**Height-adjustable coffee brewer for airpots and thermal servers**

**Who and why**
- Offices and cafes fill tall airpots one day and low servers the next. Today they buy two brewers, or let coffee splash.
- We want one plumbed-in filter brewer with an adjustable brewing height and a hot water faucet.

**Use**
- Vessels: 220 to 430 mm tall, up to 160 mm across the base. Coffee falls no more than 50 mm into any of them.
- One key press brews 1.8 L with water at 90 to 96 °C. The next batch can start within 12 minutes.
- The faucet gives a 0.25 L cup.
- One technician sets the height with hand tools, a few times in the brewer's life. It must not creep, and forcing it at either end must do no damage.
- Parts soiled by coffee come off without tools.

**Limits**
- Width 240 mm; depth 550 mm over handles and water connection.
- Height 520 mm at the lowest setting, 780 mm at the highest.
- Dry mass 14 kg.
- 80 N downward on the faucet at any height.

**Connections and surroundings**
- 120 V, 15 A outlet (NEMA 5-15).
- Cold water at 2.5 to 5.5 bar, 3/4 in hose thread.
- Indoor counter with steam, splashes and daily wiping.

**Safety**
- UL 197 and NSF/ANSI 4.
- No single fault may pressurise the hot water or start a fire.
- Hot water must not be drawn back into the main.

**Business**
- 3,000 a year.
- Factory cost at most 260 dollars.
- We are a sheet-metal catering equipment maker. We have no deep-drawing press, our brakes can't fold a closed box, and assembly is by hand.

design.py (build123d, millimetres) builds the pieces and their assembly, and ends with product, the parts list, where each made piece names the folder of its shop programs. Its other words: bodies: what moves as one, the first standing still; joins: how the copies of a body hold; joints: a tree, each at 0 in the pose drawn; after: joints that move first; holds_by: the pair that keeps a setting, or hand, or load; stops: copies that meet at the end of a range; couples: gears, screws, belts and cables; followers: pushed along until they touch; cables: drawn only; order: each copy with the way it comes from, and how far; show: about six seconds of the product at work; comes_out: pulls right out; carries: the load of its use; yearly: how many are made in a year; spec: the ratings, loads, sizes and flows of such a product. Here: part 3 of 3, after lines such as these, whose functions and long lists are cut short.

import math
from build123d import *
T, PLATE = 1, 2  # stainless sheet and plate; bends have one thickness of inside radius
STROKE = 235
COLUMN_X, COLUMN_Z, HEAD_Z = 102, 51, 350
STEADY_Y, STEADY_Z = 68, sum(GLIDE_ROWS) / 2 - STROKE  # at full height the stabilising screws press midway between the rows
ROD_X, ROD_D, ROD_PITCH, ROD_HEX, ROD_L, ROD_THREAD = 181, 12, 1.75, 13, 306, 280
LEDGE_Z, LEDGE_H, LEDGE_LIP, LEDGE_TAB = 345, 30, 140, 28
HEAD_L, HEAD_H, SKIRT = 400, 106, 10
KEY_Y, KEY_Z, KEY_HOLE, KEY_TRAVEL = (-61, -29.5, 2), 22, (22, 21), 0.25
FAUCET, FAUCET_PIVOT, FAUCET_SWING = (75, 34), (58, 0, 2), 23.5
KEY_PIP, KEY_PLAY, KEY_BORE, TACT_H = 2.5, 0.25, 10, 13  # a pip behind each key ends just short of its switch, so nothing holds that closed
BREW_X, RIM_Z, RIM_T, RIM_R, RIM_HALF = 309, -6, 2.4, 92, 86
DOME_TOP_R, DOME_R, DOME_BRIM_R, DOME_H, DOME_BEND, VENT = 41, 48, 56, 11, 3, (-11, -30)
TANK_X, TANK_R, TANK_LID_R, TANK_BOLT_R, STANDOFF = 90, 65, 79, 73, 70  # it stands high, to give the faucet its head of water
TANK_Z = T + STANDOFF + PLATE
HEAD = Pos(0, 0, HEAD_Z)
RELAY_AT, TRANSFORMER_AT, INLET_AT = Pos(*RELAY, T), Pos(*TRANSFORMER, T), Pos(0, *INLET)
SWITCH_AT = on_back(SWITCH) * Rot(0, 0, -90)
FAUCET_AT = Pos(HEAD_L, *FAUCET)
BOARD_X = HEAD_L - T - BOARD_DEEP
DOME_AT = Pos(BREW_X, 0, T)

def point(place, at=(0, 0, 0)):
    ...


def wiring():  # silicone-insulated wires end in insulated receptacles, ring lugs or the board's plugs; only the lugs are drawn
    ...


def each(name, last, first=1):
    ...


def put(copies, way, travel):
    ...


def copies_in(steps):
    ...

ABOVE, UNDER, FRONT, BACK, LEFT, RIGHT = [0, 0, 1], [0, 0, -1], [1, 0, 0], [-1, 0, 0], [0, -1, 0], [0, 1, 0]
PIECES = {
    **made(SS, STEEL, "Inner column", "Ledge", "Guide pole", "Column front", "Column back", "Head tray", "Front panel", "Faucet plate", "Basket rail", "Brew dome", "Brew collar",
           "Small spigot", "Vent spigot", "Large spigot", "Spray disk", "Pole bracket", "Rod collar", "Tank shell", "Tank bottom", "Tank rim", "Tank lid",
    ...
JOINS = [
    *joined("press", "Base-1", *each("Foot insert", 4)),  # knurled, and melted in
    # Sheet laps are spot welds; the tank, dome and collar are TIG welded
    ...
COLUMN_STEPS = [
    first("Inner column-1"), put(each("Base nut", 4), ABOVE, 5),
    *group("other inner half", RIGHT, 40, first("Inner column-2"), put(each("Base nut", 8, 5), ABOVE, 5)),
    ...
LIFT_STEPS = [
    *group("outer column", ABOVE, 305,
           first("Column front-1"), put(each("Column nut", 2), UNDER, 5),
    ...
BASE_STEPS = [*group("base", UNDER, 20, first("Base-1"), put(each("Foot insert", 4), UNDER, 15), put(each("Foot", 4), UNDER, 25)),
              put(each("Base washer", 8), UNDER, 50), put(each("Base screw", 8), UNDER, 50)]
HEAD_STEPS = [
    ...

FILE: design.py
    {"put": ["Lid-1"], "turn": {"at": [HEAD_L, 0, HEAD_Z + HEAD_H], "axis": RIGHT, "angle": 1.6}, "path": [[5, 0, 0], [0, 0, 20]]},
    put(each("Lid screw", 2), ABOVE, 15), put("Basket-1", FRONT, 200),
]
MOVING = {"rod": ["Height rod-1", "Rod collar-1", "Collar pin-1", *each("Stop nut", 2)], "basket": ["Basket-1"], "lever": ["Faucet lever-1"], "rocker": ["Rocker-1"],
          **{f"key {k}": [f"Key-{k}"] for k in (1, 2, 3)}, **{f"button {k}": [f"Tact button-{k}"] for k in (1, 2, 3)},
          **{f"steady {k}": [f"Stabilising screw-{k}"] for k in (1, 2)}}
TURNS, KEY_STROKE = 360 * STROKE / ROD_PITCH, KEY_PLAY + KEY_TRAVEL
SLACK = {"steady 1": 360, "steady 2": 360}

product = {
    "name": "Adjustable-height airpot and thermal server coffee brewer",
    "yearly": 3000,
    "pieces": PIECES,
    "bodies": {"frame": [], "head": [*(copy for copy in copies_in(LIFT_STEPS + HEAD_STEPS) if copy not in sum(MOVING.values(), [])),
                                     *each("Guide pole", 2), *each("Stop washer", 2), *each("Stop bolt", 2)], **MOVING},
    "joins": JOINS,
    "joints": [
        {"name": "lift", "type": "slide", "on": "frame", "moves": "head", "at": [ROD_X, 0, LEDGE_Z], "axis": ABOVE, "range": [0, STROKE], "after": SLACK},
        {"name": "rod", "type": "hinge", "on": "head", "moves": "rod", "at": [ROD_X, 0, HEAD_Z], "axis": ABOVE, "range": [0, TURNS], "after": SLACK, "holds_by": ["Height rod-1", "Rod nut-1"]},
        *[{"name": f"steady {k}", "type": "screw", "on": "head", "moves": f"steady {k}", "at": [0, y, STEADY_Z], "axis": BACK, "pitch": 1, "range": [0, 9 * 360], "comes_out": True}
          for k, y in ((1, -STEADY_Y), (2, STEADY_Y))],
        {"name": "basket", "type": "slide", "on": "head", "moves": "basket", "at": [BREW_X, 0, HEAD_Z], "axis": FRONT, "range": [0, 200], "comes_out": True},
        {"name": "faucet", "type": "hinge", "on": "head", "moves": "lever", "at": point(HEAD * FAUCET_AT, FAUCET_PIVOT), "axis": RIGHT, "range": [0, FAUCET_SWING], "holds_by": "hand"},
        {"name": "power", "type": "hinge", "on": "head", "moves": "rocker", "at": point(HEAD * SWITCH_AT, (0, 0, 1.1)), "axis": point(SWITCH_AT, RIGHT) - point(SWITCH_AT), "range": [0, 16]},
        # A key takes up its play and then presses the switch, whose dome pushes it back
        *[{"name": f"{name} {k}", "type": "slide", "on": "head", "moves": f"{name} {k}", "at": [x, y, HEAD_Z + KEY_Z], "axis": BACK, "range": [0, travel]}
          for name, x, travel in (("key", HEAD_L, KEY_STROKE), ("button", BOARD_X + TACT_H, KEY_TRAVEL)) for k, y in enumerate(KEY_Y, 1)],
    ],
    "followers": [{"joint": f"button {k}", "between": [f"Tact button-{k}", f"Key-{k}"], "toward": -1} for k in (1, 2, 3)],
    "couples": [{"follows": "lift", "drive": "rod", "ratio": ROD_PITCH / 360, "between": ["Rod nut-1", "Height rod-1"]}],
    "stops": [{"joint": "lift", "at": 0, "between": ["Rod collar-1", "Rod nut-1"]}, {"joint": "lift", "at": STROKE, "between": ["Stop nut-1", "Rod nut-1"]},
              {"joint": "basket", "at": 0, "between": ["Basket-1", "Column front-1"]},
              *[{"joint": "faucet", "at": at, "between": ["Faucet lever-1", "Faucet-1"]} for at in (0, FAUCET_SWING)],
              *[{"joint": f"key {k}", "at": 0, "between": [f"Key-{k}", "Front panel-1"]} for k in (1, 2, 3)],
              *[{"joint": f"key {k}", "at": KEY_STROKE, "between": [f"Key-{k}", f"Tact button-{k}"]} for k in (1, 2, 3)],
              *[{"joint": f"button {k}", "at": KEY_TRAVEL, "between": [f"Tact button-{k}", f"Tact switch-{k}"]} for k in (1, 2, 3)]],
    "cables": wiring(),
    "order": [*COLUMN_STEPS, *LIFT_STEPS, *BASE_STEPS, *HEAD_STEPS, put("Plug-1", BACK, 20)],
    "show": [{"move": SLACK, "seconds": 0.3}, {"move": {"rod": TURNS}, "seconds": 2}, {"move": {"basket": 110}, "seconds": 0.7}, {"move": {"basket": 0}, "seconds": 0.7},
             {"move": {"power": 16}, "light": True, "seconds": 0.3}, {"move": {"key 1": KEY_STROKE}, "seconds": 0.2}, {"move": {"key 1": 0}, "seconds": 0.2},
             {"move": {"faucet": FAUCET_SWING}, "seconds": 0.5}, {"move": {"faucet": 0}, "seconds": 0.4}, {"move": {"rod": 0}, "seconds": 1.5}],
    "carries": [{"on": ["Basket-1"], "newtons": 10}, {"on": ["Base-1"], "newtons": 45}, {"on": ["Tank bottom-1"], "newtons": 40}],
    "spec": {
        "size": [None, None, HEAD_Z + HEAD_H + T + 3], "volts": 120, "watts": 1750, "hot": {"Element-1": 120},
        "loads": [{"joint": "rod", "newton_metres": 15}, {"on": "Faucet-1", "newtons": 80, "way": UNDER}],
        "work": [{"drive": "rod", "by": "hand", "out": "lift", "travel": STROKE, "newtons": 130}],
        "flows": [
            {"of": "water", "bar": 0.2, "in": point(HEAD * INLET_AT, (-13, 0, 0)), "out": point(HEAD * DOME_AT, (0, 0, DOME_H)), "bore": 3},
            {"of": "steam", "bar": 0.02, "in": [TANK_X, 0, HEAD_Z + TANK_Z], "out": point(HEAD * DOME_AT, (*VENT, DOME_H)), "bore": 5.5},
            {"of": "water", "bar": 0.005, "in": [TANK_X, 0, HEAD_Z + 20], "out": point(HEAD * FAUCET_AT, (33, 0, -20)), "open": {"faucet": FAUCET_SWING}, "bore": 6}],
    },
}
